Subject: Pillow block bearings for our conveyor and farm machine shafts

Hello,

We build belt conveyors, fans and farm machines, and we need a two-bolt pillow block bearing. Two of them will carry each shaft. We expect to take 50,000 blocks a year.

The shafts are plain bright bar, 40 mm h7, with no shoulder, keyway or thread, and they turn in both directions. The frames are flat and drilled for M14 bolts on 170 mm centres. Each hole may be up to 4 mm out along the frame. The shaft axis must sit 60 mm above the frame. Our frames are welded, so a shaft can run up to 2 degrees out of line with its block.

Each block sees up to 4 kN pressing towards the frame, together with up to 1.5 kN along the shaft either way. Top speed is 500 rpm, and we want a calculated life of 15,000 hours at that duty. The machines stand in dust, chaff and rain, from -10 to 80 °C. Operators must be able to grease the block with an ordinary gun while the shaft turns.

Under our guards there is 140 mm of height above the frame and 70 mm along the shaft. We send blocks out in pairs as service kits, and a pair must weigh no more than 7.5 kg. When a bearing wears out, a farmer should be able to buy the working part from any bearing dealer and change it with hand tools, keeping the rest.

The works cost should stay under 12 euros a block. We have our own turning, milling, grinding and press shops. Around us are foundries for iron and aluminium, forges, heat treaters, plastics and rubber moulders, fabricators, paint shops and the usual stockists.

Please let us have a proposal.

Regards,
Purchasing

---

**What the shaft asks of the bearing**

The worst duty is 4 kN radial with 1.5 kN thrust at 500 rpm. A plain bush 40 mm in bore and 50 long would see 4,000 / (40 × 50) = 2 MPa at 1.05 m/s. That is about 2.1 MPa·m/s, more than oiled sintered bronze usually stands. So it is a ball bearing.

The thrust counts heavily. With the usual factors for a deep groove bearing the equivalent load is 0.56 × 4 + 1.65 × 1.5 = 4.7 kN.

A dealer must stock the replacement, so I take the ring sizes from JIS B 1558. For a 40 mm shaft I weigh its light and its heavy series:

- The light one has room for about nine 12 mm balls, which rate near 29.5 kN. Their thrust factor is nearer 1.5, so the load is 4.5 kN and the life about 9,400 hours, too few.
- The heavy one, UC308, takes eight balls of 15.081 mm on a 64.5 mm circle. They rate 1.3 × 59 × 8^(2/3) × 15.081^1.8 = 40.6 kN, and (40.6 / 4.7)³ million turns is about 21,000 hours.

The static rating is 13.2 × 8 × 15.081² = 24 kN, six times the radial load.

**Letting the shaft run out of line**

A double-row self-aligning bearing would take the 2 degrees. But a narrow one lasts only about 2,800 hours under this thrust. The wide one is 36 mm, and a clamping sleeve's nut and separate seals add about 20 mm at each side. That makes 76 mm, and only 70 is free. Its seals would also have to follow a tilting shaft.

Instead the outer ring's outside is a sphere of 90 mm in a spherical seat of 89.99. The whole insert tilts, seals included, so their gaps stay the same at any angle. Seat friction holds the angle. The unit is 63 mm deep along the shaft, from the front of the feet to the end of the inner ring.

**Getting a sphere into a one-piece housing**

A split housing with a cap is easy to load, but it needs two more machined faces, cap bolts and boring as a pair. The 12 euro aim rules it out.

The housing is one casting whose mouths, 86 mm across, are narrower than the sphere. Two slots at three and nine o'clock, 94 mm across and 34 high, run from the front face to the ball plane. The 27 mm wide outer ring enters lying flat and is swung upright. A worn insert comes out the same way with a bar, and the casting stays.

A 3 mm spring pin in the outer ring stands 1.8 mm proud into one slot and stops the ring creeping round.

**Gripping a plain shaft that reverses**

An eccentric collar tightens in one direction and can loosen in the other. Two M10 × 1.25 ball-point set screws, 120 degrees apart, hold both ways. At 20 N m each presses with about 20 / (0.2 × 0.010) = 10 kN, and the opposite wall of the bore takes another 10 kN. With friction of 0.15 that holds 4.5 kN along the shaft, against 1.5 needed.

The screws set the inner ring's long end. The ring reaches 33 mm behind the ball plane and 19 in front.

**Feet, strap and weight**

The bolt slots are 17 × 27 mm on 170 mm centres, which gives an M14 bolt 6.5 mm each way along the frame. The soles are milled, with a relief 30 mm long and 2.5 high between them.

The relief leaves a bridge under the seat at least 33 mm wide and about 12 thick. Taken as a straight beam with all the load at mid-span, it sees 4,000 × 30 / 4 = 30 N m over 792 mm³, or 38 MPa. Common grey iron breaks near 200, and brittle iron wants a factor of about four. A relief of 102 mm would let the block sit on its ends alone, but it gives 129 MPa, which is too much even though the real load is spread round the seat.

If the body were 60 mm thick throughout, it would weigh about 3.1 kg. With an insert of about 1 kg, a pair would pass 7.5 kg. So only the feet are 60 wide; the strap narrows to 36 at the top, with a 42 mm boss round the lower part of the seat.

**Grease in, dirt out**

The nipple stands upright on the crown and tops out at 126 mm. Grease runs down its port into a groove in the seat, then into a groove round the outer ring, and through two 1.5 mm holes to the balls. The two grooves meet whatever the tilt. The 14 mm left under the guard is too little for a gun's coupler, and opening the guard bares a turning shaft. A pipe must lead the nipple outside, at some cost. Its elbow has 24 mm between the crown and the guard. The pipe's route and length, and where the guards can take a hole for it, have still to be worked out with the buyer.

Each side has a nitrile lip on a steel plate, with a turning steel flinger outside it. The flinger runs 0.35 mm inside the outer ring. The lip leans outward, so old grease can lift it and leave.

**How each piece is made at 50,000 a year**

- **Housing:** green sand casting in grey iron. It is parted in the ball plane, with 2 degrees of draft, generous fillets and 3 mm of stock under the soles. Soles and pads are milled and the port tapped. The seat is turned after painting, so it stays bare.
- **Rings:** 100Cr6, turned from annealed tube, hardened and ground. Tube already has its hole; a forging would need its own anneal before turning.
- **Cage halves, seal plates, flingers:** pressed from DC01 sheet, 1.2 mm for the cage and 0.6 for the others. Two of each per block pay for the tools.
- **Seal lips:** nitrile rubber, moulded straight onto their plates.
- **Bought:** balls, cage rivets, set screws, spring pin and grease nipple, all in standard sizes.

**Putting it together**

1. Push the inner ring aside. The crescent opens to 18 mm and the 15.08 mm balls drop in.
2. Centre the ring, space the balls and rivet the cage halves round them.
3. Fill with grease, lay in both seals and flare their rims into the outer ring.
4. Press on the flingers until the tool stops on the outer ring's face.
5. Start the set screws and press in the pin.
6. Pass the insert through the slots, swing it upright, check its swivel torque and fit the nipple.

**Check against the brief**

- **Shaft 40 h7, axis at 60 mm, M14 on 170 mm:** met. Bolts have 6.5 mm each way against 4.
- **Out of line by 2 degrees:** met. The sphere's surface moves 1.6 mm, and the ring's grease groove stays under the seat.
- **Life of 15,000 hours:** met by calculation, about 21,000.
- **4 kN towards the frame:** met by calculation, 38 MPa in the bridge against about 200.
- **1.5 kN along the shaft:** to be tested. The screws hold 4.5 kN by calculation, but their grip and the slotted front of the seat need a trial.
- **Dust, rain, -10 to 80 °C:** to be tested.
- **Greasing while running:** not met. The nipple takes a standard gun, but it is under the guard. The flow past the lips is to be tested.
- **Height 140, depth 70:** met, 126 and 63 mm, or 64 with the shaft 2 degrees out. The grease pipe's elbow must stay under 140 too.
- **Pair under 7.5 kg:** met as drawn, 6.7 kg. The two grease pipes aren't in that, and must be chosen to weigh under 0.78 kg together.
- **Dealer's replacement, hand tools:** met on the main sizes. Our own rings and seats are paired by swivel torque, and a dealer's insert will not be. Its stiffness and grease passage are to be tested.
- **12 euros:** not costed. The one-piece casting, tube rings, pressings and standard parts serve it; the grease pipe works against it.

**Trade-offs I accept**

- The set screws are 8 mm long and end flush with the turning ring when tight. At 10 mm they would stand 2 mm out and could catch a sleeve. The guard must still cover the ring, and the screws' points mark the shaft.
- The loading slots take the front half of the seat at the sides. A load along the frame bears there on the rear half only, and needs its own check.
- At 5 degrees both ways at once the seat covers the ring's grease groove by only about 0.35 mm, by estimate. Beyond that, grease can escape.
- The legs' roots are thick for a sand casting and need feeders to come out sound.

The model that follows has its nipple on the crown, without the pipe. No block goes out until that is changed.

design.py (build123d, millimetres) builds the pieces and their assembly, and ends with product, the parts list, where each made piece names the folder of its shop programs. Its other words: bodies: what moves as one, the first standing still; joins: how the copies of a body hold; joints: a tree, each at 0 in the pose drawn; holds_by: the pair that keeps a setting, or hand, or load; stops: copies that meet at the end of a range; couples: gears, screws, belts and cables; order: each copy with the way it comes from, and how far; show: about six seconds of the product at work; stands: false if it is held, hung or bolted down; mounted: what a wall, door or bench holds; set: formed after fitting; comes_out: pulls right out; planet: wheels on a carrier; part_of: the larger machine; carries: the load of its use; yearly: how many are made in a year; spec: the ratings, loads, sizes and flows of such a product; turn: leaves its place by turning; aside: pushed off its place meanwhile; fills: oil, gas, sand, potting or vacuum in a vessel, not drawn; tolerances: datums, sizes and fits that matter, by piece.

FILE: design.py
"""Two-bolt pillow block with a sealed, self-aligning ball bearing insert for a 40 mm shaft."""
import math

from build123d import *


# Housing; base, slots and axis height to JIS B 1559 P308, for M14 bolts
AXIS_HEIGHT = 60
BASE_LENGTH, BASE_WIDTH = 220, 60
BOLT_CENTRES, SLOT_LENGTH, SLOT_WIDTH = 170, 27, 17
PAD_CENTRES, PAD_HEIGHT, PAD_LENGTH, PAD_WIDTH = 174, 24, 39, 33
PAD_SLOPE, PAD_FILLET = 10, 2.5
CROWN_R, FLANK_LEAN, FLANK_FILLET = 56, 7, 12
TOE_HEIGHT, FOOT_SLOPE = 17, 5
CORNER_R, EDGE_R = 8, 5
DRAFT = 2  # from the ball plane; the ground-off flash there is a plain crease
RELIEF_LENGTH, RELIEF_HEIGHT = 30, 2.5  # short, as the iron above it bends under the load
SOLE_STOCK = 3  # solid soles, milled flat
EDGE_BREAK = 0.4  # round the milled soles and pads and their slots
WAIST_LENGTH = 124
WIDTHS = [(-5, 34, BASE_WIDTH), (13, 33, BASE_WIDTH - 1), (31, 33, 55), (49, 39, 49), (67, 39, 43),
          (85, 37, 38), (103, 36, 36), (121, 36, 36)]  # height, width at the waist, width over legs and feet
BOSS_WIDTH, BOSS_SWEEP = 42, 140
MOUTH_D, MOUTH_FLARE, MOUTH_R = 86, 18, 4
SPHERE_D = 90
SEAT_D = SPHERE_D - 0.01  # K7; ring and seat are paired by their swivel torque, so that friction keeps the tilt
LOADING_D, LOADING_WIDTH, LOADING_R = 94, 34, 2
SEAT_GROOVE_D, SEAT_GROOVE_Y, SEAT_GROOVE_WIDTH = 93, 5, 4  # leads grease round the seat

# Rings to JIS B 1558 UC308; z runs from the ball plane toward the short end
BORE, BORE_CHAMFER = 40, 2  # slides on an h7 shaft
LAND_D, LAND_CHAMFER = 55, 0.8
SHORT_END, LONG_END = 19, 33
OUTER_WIDTH, OUTER_EDGE_R = 27, 1
RECESS_D, RECESS_CHAMFER = 76.5, 0.2
SHOULDER_D = 73
SEAL_GROOVE_D, SEAL_Z, SEAL_GROOVE_WIDTH = 78, 9.7, 2
FEED_GROOVE_D, FEED_GROOVE_Z, FEED_GROOVE_WIDTH = 87, -6.5, 2  # midway between loading slots and rear mouth; meets the seat's groove at any tilt
FEED_HOLE_D, FEED_HOLE_Z, FEED_HOLE_ANGLES, FEED_HOLE_LEAN = 1.5, -6.6, (60, 120), 12  # they lean, to open beside the ball track
FEED_BORE = 2  # the passage that the grease needs; the two holes share it
PIN_D, PIN_LENGTH, PIN_WALL, PIN_SLOT, PIN_LEAD = 3, 5, 0.6, 0.3, 0.5  # spring pin to ISO 8752
PIN_ROOT_R, PIN_Z, PIN_ANGLE = 41, 8.5, 165  # stands into a loading slot and stops the ring creeping round
TILT = 5  # the seat still covers the feed groove with this much both ways at once

# Balls and cage
BALLS, BALL_D, PITCH_D = 8, 15.081, 64.5  # 19/32 inch balls
RACE_R, RADIAL_PLAY = 0.52 * BALL_D, 0.03
CAGE_WIDTH, CAGE_SHEET, CAGE_BEND_R, POCKET_PLAY = 7.5, 1.2, 2, 0.25
RIVET_D, RIVET_HOLE, RIVET_HEAD_D, RIVET_HEAD_HEIGHT = 2, 2.1, 3.5, 1.2
STATIC_RATING = round(13.2 * BALLS * BALL_D**2, -2)  # newtons, to ISO 76

# Seals and flingers; the rear flinger is like the front one
PLATE_BORE, PLATE_SHEET, PLATE_BEND_R = 60, 0.6, 0.6
RIM_D, RIM_HEIGHT, RIM_FLARE = RECESS_D - 0.2, 2.25, 45  # the plate's rim goes in upright and is flared into the groove
RUBBER, BOND_WIDTH, LIP_LEAN, LIP_SQUEEZE = 0.8, 2.5, 42, 0.3
FLINGER_D, FLINGER_HEIGHT, FLINGER_SHEET, FLINGER_BEND_R = 75.8, 3.8, 0.6, 0.3
FLINGER_Z = OUTER_WIDTH / 2 - FLINGER_SHEET  # flush: the tool that presses it on stops on the outer ring's face
FLINGER_BORE, FLINGER_BAND = LAND_D - 0.08, [-0.05, 0.03]  # press fit over the whole band; the die sizes the hub and work-hardens it
STEP_D, STEP_HEIGHT, STEP_SLOPE = 60, 0.9, 45
RIBS, RIB_TIP_R, RIB_ANGLE = 4, 35.5, 13
RIB_LENGTH, RIB_SLOPE, RIB_TIP_WIDTH, RIB_ROOT_WIDTH = 9, 18, 1.5, 4

# Ball-point set screws, M10 x 1.25 to ISO 261
SCREW_D, SCREW_PITCH, SCREW_Z, SCREW_ANGLE = 10, 1.25, -23, -36
SCREW_LENGTH, SCREW_KEY, SCREW_SOCKET, SCREW_SPACING = 8, 5, 4, 120  # ends flush with the ring when tight
POINT_D, POINT_PROUD = 4, 1
POINT_CLEAR, SCREW_TIGHT = 0.3, 240  # backed off, so that the shaft slides in; the turn that sinks the points into it

# Grease nipple, head to DIN 71412 A; its taper thread, which wedges tight in the 1/4-28 UNF port, is drawn parallel
NIPPLE_D, NIPPLE_PITCH, NIPPLE_THREAD = 6.35, 0.907, 9
NIPPLE_AF, NIPPLE_HEX, NIPPLE_HEIGHT = 7, 2.2, 8.5
NIPPLE_HEAD_D, NIPPLE_HEAD_Z, NIPPLE_NECK_D, NIPPLE_TIP_D = 6.5, 5.2, 5, 4.4
NIPPLE_BORE = 2.5
NIPPLE_Y, NIPPLE_Z = 3, AXIS_HEIGHT + CROWN_R + 1.3

ON_FLOOR = (Align.CENTER, Align.CENTER, Align.MIN)
HANGING = (Align.CENTER, Align.CENTER, Align.MAX)
SHAFT_AXIS = Axis((0, 0, AXIS_HEIGHT), (0, 1, 0))
BALL_PLACES = PolarLocations(PITCH_D / 2, BALLS).locations
RIVET_PLACES = PolarLocations(PITCH_D / 2, BALLS, start_angle=180 / BALLS).locations
SCREW_ANGLES = (SCREW_ANGLE, SCREW_ANGLE + SCREW_SPACING)
INNER_RACE_CENTRE = (PITCH_D - BALL_D) / 2 - RADIAL_PLAY / 4 + RACE_R
OUTER_RACE_CENTRE = (PITCH_D + BALL_D) / 2 + RADIAL_PLAY / 4 - RACE_R
SEAT_HALF_WIDTH = math.sqrt(SEAT_D**2 - MOUTH_D**2) / 2
LIP_REACH = (PLATE_BORE - LAND_D) / 2 - RUBBER + LIP_SQUEEZE
LIP_EDGE = Vector(LAND_D / 2 - LIP_SQUEEZE, LIP_REACH * math.tan(math.radians(LIP_LEAN)))
LIP_CORNER = LIP_EDGE + Vector(0, RUBBER).rotate(Axis.Z, -LIP_LEAN)


def tan(degrees):
    return math.tan(math.radians(degrees))


def radial(angle, r, z, lean=0):
    """A place on a ring, with its z axis pointing outward."""
    return Rot(0, 0, angle) * Pos(r, 0, z) * Rot(0, 90 - lean, 0)


def bolt_pad(body):
    """The front half of a pad, blended into the foot and the flank of the body."""
    with BuildPart() as pad:
        with BuildSketch(Plane.XY.offset(PAD_HEIGHT / 2)):
            with Locations((PAD_CENTRES / 2, 0)):
                spread = PAD_HEIGHT * tan(PAD_SLOPE)
                SlotOverall(PAD_LENGTH + spread, PAD_WIDTH + spread)
        extrude(amount=PAD_HEIGHT, taper=PAD_SLOPE)
        split(bisect_by=Plane.XZ)
        add(body)
        fillet([e for e in pad.edges(Select.NEW) if e.center().Y < -1], PAD_FILLET)
        with Locations((PAD_CENTRES / 2, 0, PAD_HEIGHT)):
            Box(PAD_LENGTH + 5 * PAD_FILLET, PAD_WIDTH + 4 * PAD_FILLET, PAD_HEIGHT / 2, align=HANGING, mode=Mode.INTERSECT)
    return pad.part


def loading_slots():
    """The room that the insert passes through, from the front to the ball plane."""
    with BuildPart() as slots:
        with BuildSketch(Plane.XZ) as outline:
            with Locations((0, AXIS_HEIGHT)):
                Circle(LOADING_D / 2)
                Rectangle(2 * LOADING_D, LOADING_WIDTH, mode=Mode.INTERSECT)
            fillet(outline.vertices(), LOADING_R)
        extrude(amount=BASE_WIDTH / 2, taper=-DRAFT)
        fillet(slots.faces().sort_by(Axis.Y)[-1].edges(), LOADING_R)
    return slots.part


def housing_body():
    """The solid casting with draft from the ball plane, and stock under its soles."""
    toe = (BASE_LENGTH / 2, TOE_HEIGHT)
    shoulder = Vector(0, AXIS_HEIGHT) + Vector(CROWN_R, 0).rotate(Axis.Z, FLANK_LEAN)
    heel = Axis(shoulder, (tan(FLANK_LEAN), -1)).intersect(Axis(toe, (-1, tan(FOOT_SLOPE))))
    with BuildPart() as body:
        with BuildSketch(Plane.XZ) as outline:
            with BuildLine():
                Polyline((0, -SOLE_STOCK), (toe[0], -SOLE_STOCK), toe, heel, shoulder)
                mirror(about=Plane.YZ)
                ThreePointArc(shoulder, (0, AXIS_HEIGHT + CROWN_R), (-shoulder.X, shoulder.Y))
            make_face()
            fillet(outline.vertices().group_by(Axis.Y)[2], FLANK_FILLET)
        extrude(amount=BASE_WIDTH / 2 + 2, taper=DRAFT)

        # the strap widens into the feet, with a waist between them
        for z, waist, legs in WIDTHS:
            with BuildSketch(Plane.XY.offset(z)):
                with BuildLine():
                    x, flare = WAIST_LENGTH / 2, (legs - waist) / 2
                    side = [(-x, -legs / 2), (-0.75 * x, -waist / 2 - 0.5 * flare), (0, -waist / 2)]
                    Spline(side + [(-u, v) for u, v in side[1::-1]], tangents=[(1, 0), (1, 0)])
                    Polyline((x, -legs / 2), (2 * x, -legs / 2), (2 * x, 1), (-2 * x, 1), (-2 * x, -legs / 2), side[0])
                make_face()
        loft(mode=Mode.INTERSECT)
        corners = [e for e in body.edges() if abs(e.center().X) > toe[0] - 2 and e.center().Y < 2 - BASE_WIDTH / 2]
        fillet(corners, CORNER_R)
        fillet([e for e in body.edges() if e.center().Y < -1 and e.bounding_box().min.Z > TOE_HEIGHT / 2], EDGE_R)

        # the ring stands out of the waist
        with BuildSketch(Plane.XY.offset(AXIS_HEIGHT).rotated((0, 90 - BOSS_SWEEP / 2, 0))) as boss:
            Polygon((MOUTH_D / 2 - 1, 0), (MOUTH_D / 2 - 1, -BOSS_WIDTH / 2), (CROWN_R + 1, -BOSS_WIDTH / 2),
                    (CROWN_R + 2, 0), align=None)
            fillet(boss.vertices().group_by(Axis.Y)[0].sort_by(Axis.X)[-1], EDGE_R)
        revolve(axis=SHAFT_AXIS, revolution_arc=BOSS_SWEEP)

        # relief between the soles
        with BuildSketch(Plane.XZ):
            with Locations((0, RELIEF_HEIGHT)):
                RectangleRounded(RELIEF_LENGTH, 4 * SOLE_STOCK, RELIEF_HEIGHT, align=(Align.CENTER, Align.MAX))
        extrude(amount=BASE_WIDTH, taper=-DRAFT, mode=Mode.SUBTRACT)
        pad = add(bolt_pad(body.part))
        mirror(pad, about=Plane.YZ)
        mirror(about=Plane.XZ)
        add(loading_slots(), mode=Mode.SUBTRACT)
    return body.part


def mouths():
    """The hole through the housing, flared and rounded toward both faces."""
    face, run_out = BOSS_WIDTH / 2 - 1, 12
    lip = (MOUTH_D / 2 + (face - SEAT_HALF_WIDTH) * tan(MOUTH_FLARE), face)
    with BuildPart() as opening:
        with BuildSketch(Plane.XY.offset(AXIS_HEIGHT)) as section:
            Polygon((0, 0), (MOUTH_D / 2, 0), (MOUTH_D / 2, SEAT_HALF_WIDTH), lip,
                    (lip[0] + 2 * run_out, face + run_out), (0, face + run_out), align=None)
            fillet(section.vertices().sort_by_distance(lip)[0], MOUTH_R)
            mirror(about=Plane.XZ)
        revolve(axis=SHAFT_AXIS)
    return opening.part


def make_housing():
    with BuildPart() as housing:
        add(housing_body())
        add(mouths(), mode=Mode.SUBTRACT)
        split(bisect_by=Plane.XY)
        with BuildSketch():
            with GridLocations(BOLT_CENTRES, 0, 2, 1):
                SlotOverall(SLOT_LENGTH, SLOT_WIDTH)
        extrude(amount=PAD_HEIGHT + 1, mode=Mode.SUBTRACT)
        chamfer(housing.faces().filter_by(Plane.XY).edges(), EDGE_BREAK)
        with Locations(SHAFT_AXIS.location):
            Sphere(SEAT_D / 2, mode=Mode.SUBTRACT)
            with Locations((0, 0, SEAT_GROOVE_Y)):
                Cylinder(SEAT_GROOVE_D / 2, SEAT_GROOVE_WIDTH, mode=Mode.SUBTRACT)
        with Locations((0, NIPPLE_Y, AXIS_HEIGHT)):
            Cylinder(NIPPLE_D / 2, CROWN_R + 1, align=ON_FLOOR, mode=Mode.SUBTRACT)
    return housing.part


def make_outer_ring():
    with BuildPart() as ring:
        with BuildSketch(Plane.XZ) as section:
            Circle(SPHERE_D / 2)
            with Locations((SHOULDER_D / 2, 0)):
                Rectangle(SPHERE_D, OUTER_WIDTH, align=(Align.MIN, Align.CENTER), mode=Mode.INTERSECT)
            fillet([v for v in section.vertices() if v.X > RECESS_D / 2 and abs(v.Y) > SEAL_Z], OUTER_EDGE_R)
            with Locations((OUTER_RACE_CENTRE, 0)):
                Circle(RACE_R, mode=Mode.SUBTRACT)
            with PolarLocations(SEAL_Z, 2, start_angle=90):
                Rectangle(OUTER_WIDTH, RECESS_D, align=(Align.MIN, Align.CENTER), mode=Mode.SUBTRACT)
                Rectangle(SEAL_GROOVE_WIDTH, SEAL_GROOVE_D, align=(Align.MIN, Align.CENTER), mode=Mode.SUBTRACT)
            chamfer([v for v in section.vertices() if v.X < SEAL_GROOVE_D / 2 and abs(v.Y) > FLINGER_Z], RECESS_CHAMFER)
            with Locations((FEED_GROOVE_D / 2, FEED_GROOVE_Z)):
                Rectangle(SPHERE_D, FEED_GROOVE_WIDTH, align=(Align.MIN, Align.CENTER), mode=Mode.SUBTRACT)
        revolve(axis=Axis.Z)
        with Locations([radial(angle, FEED_GROOVE_D / 2, FEED_HOLE_Z, FEED_HOLE_LEAN) for angle in FEED_HOLE_ANGLES]):
            Cylinder(FEED_HOLE_D / 2, OUTER_WIDTH, mode=Mode.SUBTRACT)
        with Locations(radial(PIN_ANGLE, PIN_ROOT_R, PIN_Z)):
            Cylinder(PIN_D / 2, PIN_LENGTH, align=ON_FLOOR, mode=Mode.SUBTRACT)
    return ring.part


def make_inner_ring():
    with BuildPart() as ring:
        with BuildSketch(Plane.XZ) as section:
            with Locations((BORE / 2, -LONG_END)):
                Rectangle((LAND_D - BORE) / 2, LONG_END + SHORT_END, align=Align.MIN)
            chamfer(section.vertices().group_by(Axis.X)[0], BORE_CHAMFER)
            chamfer(section.vertices().group_by(Axis.X)[-1], LAND_CHAMFER)
            with Locations((INNER_RACE_CENTRE, 0)):
                Circle(RACE_R, mode=Mode.SUBTRACT)
        revolve(axis=Axis.Z)
        with Locations([radial(angle, 0, SCREW_Z) for angle in SCREW_ANGLES]):
            Cylinder(SCREW_D / 2, LAND_D, align=ON_FLOOR, mode=Mode.SUBTRACT)
    return ring.part


def make_ball():
    with BuildPart() as ball:
        Sphere(BALL_D / 2)
    return ball.part


def cage_form(skin):
    """All that lies behind a cage half's inside (skin 0) or its outside (skin of one sheet)."""
    pocket_r = BALL_D / 2 + POCKET_PLAY + skin
    with BuildPart() as pocket:
        with BuildSketch(Plane.XZ) as section:
            Circle(pocket_r)
            with Locations((0, skin)):
                Rectangle(BALL_D / 2 + POCKET_PLAY + CAGE_SHEET + CAGE_BEND_R, BALL_D, align=(Align.MIN, Align.MAX))
            split(bisect_by=Plane.YZ)
            fillet(section.vertices().sort_by_distance((pocket_r, skin))[0], CAGE_BEND_R + CAGE_SHEET - skin)
        revolve(axis=Axis.Z)
    with BuildPart() as form:
        with Locations((0, 0, skin)):
            Cylinder(SEAT_D, 20, align=HANGING)
        with Locations(BALL_PLACES):
            add(pocket.part)
    return form.part


def make_cage_half():
    with BuildPart() as cage:
        with BuildSketch():
            Circle((PITCH_D + CAGE_WIDTH) / 2)
            Circle((PITCH_D - CAGE_WIDTH) / 2, mode=Mode.SUBTRACT)
            with Locations(RIVET_PLACES):
                Circle(RIVET_HOLE / 2, mode=Mode.SUBTRACT)
        extrude(amount=BALL_D)
        add(cage_form(CAGE_SHEET), mode=Mode.INTERSECT)
        add(cage_form(0), mode=Mode.SUBTRACT)
    return cage.part


def make_rivet():
    with BuildPart() as rivet:
        with BuildSketch(Plane.XZ):
            with BuildLine():
                Polyline((0, RIVET_HEAD_HEIGHT), (0, -CAGE_SHEET), (RIVET_D / 2, -CAGE_SHEET), (RIVET_D / 2, 0), (RIVET_HEAD_D / 2, 0))
                TangentArc((0, RIVET_HEAD_HEIGHT), (RIVET_HEAD_D / 2, 0), tangent=(1, 0))
            make_face()
        revolve(axis=Axis.Z)
        mirror(about=Plane.XY.offset(-CAGE_SHEET))
    return rivet.part


def make_seal_plate(flared=True):
    """A steel case on the outer ring's shoulder; flared, its rim bears on the floor and the outer wall of the groove."""
    angle = 90 - RIM_FLARE * flared
    across = Vector(0, PLATE_SHEET).rotate(Axis.Z, angle)
    edge = Vector(SEAL_GROOVE_D / 2, SEAL_GROOVE_WIDTH - across.Y) if flared else Vector(RIM_D / 2, RIM_HEIGHT)
    heel = Vector(edge.X - edge.Y * tan(90 - angle), 0)
    instep = heel + (-PLATE_SHEET * tan(angle / 2), PLATE_SHEET)
    with BuildPart() as plate:
        with BuildSketch(Plane.XZ) as section:
            Polygon((PLATE_BORE / 2, 0), heel, edge, edge + across, instep, (PLATE_BORE / 2, PLATE_SHEET), align=None)
            fillet(section.vertices().sort_by_distance(instep)[0], PLATE_BEND_R)
            fillet(section.vertices().sort_by_distance(heel)[0], PLATE_BEND_R + PLATE_SHEET)
        revolve(axis=Axis.Z)
    return plate.part


def make_seal_lip():
    """A bead on the plate's inner edge, and a lip that hinges at its waist and swings out under the flinger's step to let old grease pass."""
    bore, top = PLATE_BORE / 2, PLATE_SHEET + RUBBER
    waist = (LIP_CORNER.X + (LIP_CORNER.Y - RUBBER) / tan(LIP_LEAN), RUBBER)
    with BuildPart() as seal:
        with BuildSketch(Plane.XZ) as section:
            Polygon((bore - RUBBER, 0), (bore, 0), (bore, PLATE_SHEET), (bore + BOND_WIDTH, PLATE_SHEET),
                    (bore + BOND_WIDTH, top), (bore, top), waist, LIP_CORNER, LIP_EDGE, align=None)
            fillet(section.vertices().sort_by_distance(waist)[0], RUBBER / 4)
        revolve(axis=Axis.Z)
    return seal.part


def flinger_form(skin):
    """All that lies behind the flinger's back (skin 0) or its front (skin of one sheet)."""
    hub, tread, top = FLINGER_BORE / 2 + skin, STEP_HEIGHT + skin, 5 * FLINGER_HEIGHT
    foot = (STEP_D / 2 + skin * tan(STEP_SLOPE / 2), skin)
    brow = (foot[0] - STEP_HEIGHT / tan(STEP_SLOPE), tread)
    with BuildPart() as rib:
        for x, width in ((0, RIB_TIP_WIDTH), (-RIB_LENGTH, RIB_ROOT_WIDTH)):
            with BuildSketch(Plane.YZ.offset(x)):
                crest = skin - x * tan(RIB_SLOPE) - 0.05  # the tip runs out in the disc
                with Locations((0, crest - RIB_LENGTH / 2)):
                    SlotOverall(RIB_LENGTH, width - 2 * (FLINGER_SHEET - skin), rotation=90)
        loft()
    with BuildPart() as form:
        with BuildSketch(Plane.XZ) as section:
            Polygon((0, -20), (SEAT_D, -20), (SEAT_D, skin), foot, brow, (hub, tread), (hub, top), (0, top), align=None)
            fillet([section.vertices().sort_by_distance(at)[0] for at in (foot, (hub, tread))], FLINGER_BEND_R + FLINGER_SHEET - skin)
            fillet(section.vertices().sort_by_distance(brow)[0], FLINGER_BEND_R + skin)
        revolve(axis=Axis.Z)
        with PolarLocations(RIB_TIP_R, RIBS):
            add(rib.part)
    return form.part


def make_flinger():
    with BuildPart() as flinger:
        Cylinder(FLINGER_D / 2, FLINGER_HEIGHT, align=ON_FLOOR)
        add(flinger_form(FLINGER_SHEET), mode=Mode.INTERSECT)
        add(flinger_form(0), mode=Mode.SUBTRACT)
    return flinger.part


def make_set_screw():
    with BuildPart() as screw:
        with Locations((0, 0, POINT_PROUD)):
            Cylinder(SCREW_D / 2, SCREW_LENGTH - POINT_PROUD, align=ON_FLOOR)
        chamfer(screw.edges().filter_by(GeomType.CIRCLE), 0.6 * SCREW_PITCH)
        Sphere(POINT_D / 2, align=ON_FLOOR)
        with BuildSketch(Plane.XY.offset(SCREW_LENGTH)):
            RegularPolygon(SCREW_KEY / 2, 6, major_radius=False)
        extrude(amount=-SCREW_SOCKET, mode=Mode.SUBTRACT)
    return screw.part


def make_stop_pin():
    bore, tip = PIN_D / 2 - PIN_WALL, (PIN_D - PIN_WALL) / 2
    with BuildPart() as pin:
        with BuildSketch(Plane.XZ):
            Polygon((bore, 0), (tip, 0), (PIN_D / 2, PIN_LEAD), (PIN_D / 2, PIN_LENGTH - PIN_LEAD), (tip, PIN_LENGTH),
                    (bore, PIN_LENGTH), align=None)
        revolve(axis=Axis.Z)
        with BuildSketch():
            Rectangle(PIN_D, PIN_SLOT, align=(Align.MIN, Align.CENTER))
        extrude(amount=PIN_LENGTH, mode=Mode.SUBTRACT)
    return pin.part


def make_grease_nipple():
    head, neck, thread, bore = NIPPLE_HEAD_D / 2, NIPPLE_NECK_D / 2, NIPPLE_D / 2, NIPPLE_BORE / 2
    corner, lead = 0.6 * NIPPLE_AF, 0.6
    with BuildPart() as nipple:
        with BuildSketch(Plane.XZ):
            Polygon((bore, -NIPPLE_THREAD), (thread - lead, -NIPPLE_THREAD), (thread, lead - NIPPLE_THREAD), (thread, 0),
                    (corner, lead), (corner, NIPPLE_HEX), (neck, NIPPLE_HEX + 1), (neck, NIPPLE_HEAD_Z - 1),
                    (head, NIPPLE_HEAD_Z), (head, NIPPLE_HEAD_Z + 1), (NIPPLE_TIP_D / 2, NIPPLE_HEIGHT),
                    (0.7 * bore, NIPPLE_HEIGHT), (bore, NIPPLE_HEIGHT - 1), align=None)
        revolve(axis=Axis.Z)
        with BuildSketch():
            RegularPolygon(NIPPLE_AF / 2, 6, major_radius=False, rotation=30)
        extrude(amount=NIPPLE_HEIGHT, both=True, mode=Mode.INTERSECT)
        with Locations((0, 0, NIPPLE_HEIGHT - 1)):
            Sphere(bore + 0.05)  # the check ball, on its seat
    return nipple.part


if __name__ == "__main__":
    insert = Location((0, 0, AXIS_HEIGHT), (90, 0, 0))
    sides = [insert, insert * Rot(180, 0, 0)]
    ball, cage_half, rivet, set_screw = make_ball(), make_cage_half(), make_rivet(), make_set_screw()
    seal_plate, seal_lip, flinger = make_seal_plate(), make_seal_lip(), make_flinger()
    assembly = Compound(children=[
        Location() * make_housing(),  # Housing-1
        insert * make_outer_ring(),  # Outer ring-1
        insert * make_inner_ring(),  # Inner ring-1
        *[insert * place * ball for place in BALL_PLACES],  # Ball
        *[side * cage_half for side in sides],  # Cage half
        *[insert * place * Pos(0, 0, CAGE_SHEET) * rivet for place in RIVET_PLACES],  # Rivet
        *[side * Pos(0, 0, SEAL_Z) * seal_plate for side in sides],  # Seal plate
        *[side * Pos(0, 0, SEAL_Z) * seal_lip for side in sides],  # Seal lip
        *[side * Location((0, 0, FLINGER_Z), RIB_ANGLE) * flinger for side in sides],  # Flinger
        *[insert * radial(angle, BORE / 2 + POINT_CLEAR, SCREW_Z) * set_screw for angle in SCREW_ANGLES],  # Set screw
        insert * radial(PIN_ANGLE, PIN_ROOT_R, PIN_Z) * make_stop_pin(),  # Stop pin-1
        Location((0, NIPPLE_Y, NIPPLE_Z)) * make_grease_nipple(),  # Grease nipple-1
    ])


def copies(name, count=2):
    return [f"{name}-{k + 1}" for k in range(count)]


def outward(angle, r=1):
    return [r * math.cos(math.radians(angle)), 0, r * math.sin(math.radians(angle))]


def on_insert(angle, r, z=0):
    x, _, up = outward(angle, r)
    return [x, -z, AXIS_HEIGHT + up]


CENTRE, FRONT, BACK = on_insert(0, 0), [0, -1, 0], [0, 1, 0]
BALL_ANGLES = {name: k * 360 / BALLS for k, name in enumerate(copies("Ball", BALLS))}
SCREWS = dict(zip(copies("Set screw"), SCREW_ANGLES))
CREEP = [-5, 35]  # how far the outer ring turns before its pin meets a wall of the loading slot
CRESCENT = (SHOULDER_D - LAND_D) / 2 - 0.5  # how far the inner ring is pushed aside to take the balls

product = {
    "name": "Two-bolt pillow block bearing",
    "yearly": 50000,
    "pieces": {
        "Housing": {"folder": "housing", "material": "cast iron", "finish": "#465c58 paint"},
        "Outer ring": {"folder": "outer_ring", "material": "bearing steel 100Cr6", "finish": "ground steel"},
        "Inner ring": {"folder": "inner_ring", "material": "bearing steel 100Cr6", "finish": "ground steel"},
        "Cage half": {"folder": "cage_half", "material": "steel DC01", "finish": "steel"},
        "Seal plate": {"folder": "seal_plate", "material": "steel DC01", "finish": "phosphated steel", "set": True},
        "Seal lip": {"folder": "seal_lip", "material": "rubber NBR", "finish": "black rubber"},
        "Flinger": {"folder": "flinger", "material": "steel DC01", "finish": "blackened steel"},
        "Ball": {"bought": f"BALL {BALL_D}"},
        # soft steel rivets DIN 660 2 x 5, named by their grip: what stands out is upset to the second head
        "Rivet": {"bought": f"RIVET {RIVET_D}x{2 * CAGE_SHEET:g}", "set": True},
        "Stop pin": {"bought": f"slotted spring pin ISO 8752 {PIN_D} x {PIN_LENGTH}", "material": "spring steel",
                     "finish": "oiled spring steel", "grams": 0.2},
        "Set screw": {"bought": f"ball-point socket set screw M10x1.25, {SCREW_LENGTH} long, 45H", "material": "steel",
                      "finish": "blackened steel", "grams": 3,
                      "threads": [{"male": True, "d": SCREW_D, "pitch": SCREW_PITCH,
                                   "from": [0, 0, POINT_PROUD], "to": [0, 0, SCREW_LENGTH]}]},
        "Grease nipple": {"bought": "grease nipple 1/4-28 taper thread, straight, 17.5 long", "material": "brass",
                          "finish": "brass", "grams": 3,
                          "threads": [{"male": True, "d": NIPPLE_D, "pitch": NIPPLE_PITCH,
                                       "from": [0, 0, -NIPPLE_THREAD], "to": [0, 0, 0]}]},
    },
    "bodies": {
        "housing": ["Housing-1", "Grease nipple-1"],
        "outer ring": ["Outer ring-1", "Stop pin-1", *copies("Seal plate"), *copies("Seal lip")],
        "inner ring": ["Inner ring-1", *copies("Flinger")],
        "cage": [*copies("Cage half"), *copies("Rivet", BALLS)],
        **{name.lower(): [name] for name in [*BALL_ANGLES, *SCREWS]},
    },
    "joins": [
        ["Stop pin-1", "Outer ring-1", "press"],  # drawn closed to its hole; 0.4 larger when free
        *[[flinger, "Inner ring-1", "press"] for flinger in copies("Flinger")],
        *[[lip, plate, "overmould"] for lip, plate in zip(copies("Seal lip"), copies("Seal plate"))],
        *[[plate, "Outer ring-1", "crimp"] for plate in copies("Seal plate")],
        *[[rivet, "Cage half-2", "stake"] for rivet in copies("Rivet", BALLS)],
    ],
    "joints": [
        # the tilt is the working range and has no stop: without its shaft the insert swings flat to come out
        {"name": "align", "type": "ball", "on": "housing", "moves": "outer ring", "at": CENTRE, "axis": FRONT,
         "range": {"tilt": [-TILT, TILT], "lean": [-TILT, TILT], "turn": CREEP}, "holds_by": ["Outer ring-1", "Housing-1"]},
        {"name": "shaft", "type": "hinge", "on": "outer ring", "moves": "inner ring", "at": CENTRE, "axis": FRONT},
        # cage and balls have no pivots: the balls roll in the tracks and the cage rides on them
        {"name": "orbit", "type": "hinge", "on": "outer ring", "moves": "cage", "at": CENTRE, "axis": FRONT},
        *[{"name": f"roll {name.lower()}", "type": "hinge", "on": "cage", "moves": name.lower(),
           "at": on_insert(angle, PITCH_D / 2), "axis": FRONT} for name, angle in BALL_ANGLES.items()],
        # the screws stop on the conveyor's shaft, which is not drawn, and lock by their points in it
        *[{"name": f"lock {name[-1]}", "type": "screw", "on": "inner ring", "moves": name.lower(), "pitch": SCREW_PITCH,
           "at": on_insert(angle, BORE / 2 + POINT_CLEAR, SCREW_Z), "axis": outward(angle, -1),
           "range": [-1800, 360], "comes_out": True} for name, angle in SCREWS.items()],
    ],
    "stops": [{"joint": "align.turn", "at": end, "between": ["Stop pin-1", "Housing-1"]} for end in CREEP],
    "couples": [
        {"follows": "orbit", "drive": "shaft", "ratio": (1 - BALL_D / PITCH_D) / 2,
         "between": ["Ball-1", "Inner ring-1"], "friction": True, "planet": True},
        *[{"follows": f"roll {name.lower()}", "drive": "orbit", "ratio": -(PITCH_D / BALL_D + 1),
           "between": [name, "Outer ring-1"], "friction": True, "planet": True} for name in BALL_ANGLES],
    ],
    "order": [
        # each lip is not put on its plate but moulded onto it
        *[{"group": f"seal {n}", "steps": [{"put": [f"Seal plate-{n}"]}, {"put": [f"Seal lip-{n}"], "from": way, "travel": 5}]}
          for n, way in ((1, FRONT), (2, BACK))],
        {"group": "insert", "steps": [
            {"put": ["Outer ring-1"]},
            {"put": ["Inner ring-1"], "from": BACK, "travel": 40},
            # all the balls go in side by side at the crescent; then the ring is centred and they are spaced
            *[{"put": [name], "turn": {"at": CENTRE, "axis": FRONT, "angle": 180 - angle},
               "path": [[CRESCENT / 1.5, 0, 0], [0, -30, 0]], "aside": {"Inner ring-1": [CRESCENT, 0, 0]}}
              for name, angle in sorted(BALL_ANGLES.items(), key=lambda ball: -abs(180 - ball[1]))],
            {"put": ["Cage half-1"], "from": FRONT, "travel": 25},
            {"put": ["Cage half-2"], "from": BACK, "travel": 40},
            {"put": copies("Rivet", BALLS), "from": FRONT, "travel": 25},  # then upset, and the grease filled in
            {"put": ["@seal 1"], "from": FRONT, "travel": 15},  # a cone punch then flares each rim into its groove
            {"put": ["@seal 2"], "from": BACK, "travel": 30},
            {"put": ["Flinger-1"], "from": FRONT, "travel": 15},
            {"put": ["Flinger-2"], "from": BACK, "travel": 30},
            *[{"put": [name], "from": outward(angle), "travel": 15} for name, angle in SCREWS.items()],
            {"put": ["Stop pin-1"], "from": outward(PIN_ANGLE), "travel": 10},
        ]},
        {"put": ["Housing-1"]},
        {"put": ["@insert"], "turn": {"at": CENTRE, "axis": [1, 0, 0], "angle": 90}, "path": [[0, -80, 0]]},
        {"put": ["Grease nipple-1"], "from": [0, 0, 1], "travel": 10},
    ],
    "show": [
        {"move": {"align.tilt": TILT}, "seconds": 0.7},
        {"move": {"align.tilt": 0, "align.lean": TILT}, "seconds": 0.7},
        {"move": {"align.lean": 0}, "seconds": 0.5},
        {"move": {"lock 1": SCREW_TIGHT, "lock 2": SCREW_TIGHT}, "seconds": 0.8},
        {"move": {"shaft": 1080}, "seconds": 3.5, "steady": True},
    ],
    "stands": False,
    "mounted": ["Housing-1"],
    "part_of": "conveyor",
    "carries": [{"on": ["Inner ring-1"], "newtons": STATIC_RATING, "at": CENTRE}],
    "fills": [{"in": "Outer ring-1", "of": "lithium grease", "litres": 0.009}],
    "tolerances": {"Flinger": {"features": [{"at": [FLINGER_BORE / 2, 0, FLINGER_HEIGHT - FLINGER_SHEET], "size": FLINGER_BAND}]}},
    "spec": {
        "size": [BASE_LENGTH, BASE_WIDTH / 2 + LONG_END, NIPPLE_Z + NIPPLE_HEIGHT],
        "grams": 3360,
        "mates": [["Housing-1", "UCP 308"], ["Housing-1", f"holes {BOLT_CENTRES}"], ["Inner ring-1", "UC 308"],
                  ["Grease nipple-1", "DIN 71412 A"]],
        "flows": [{"of": "grease", "bar": 1, "in": [0, NIPPLE_Y, NIPPLE_Z], "bore": FEED_BORE,
                   "out": on_insert(90 + 180 / BALLS, PITCH_D / 2, FEED_HOLE_Z)}],
        "loads": [{"on": "Inner ring-1", "newtons": 1500, "way": FRONT}],
    },
}
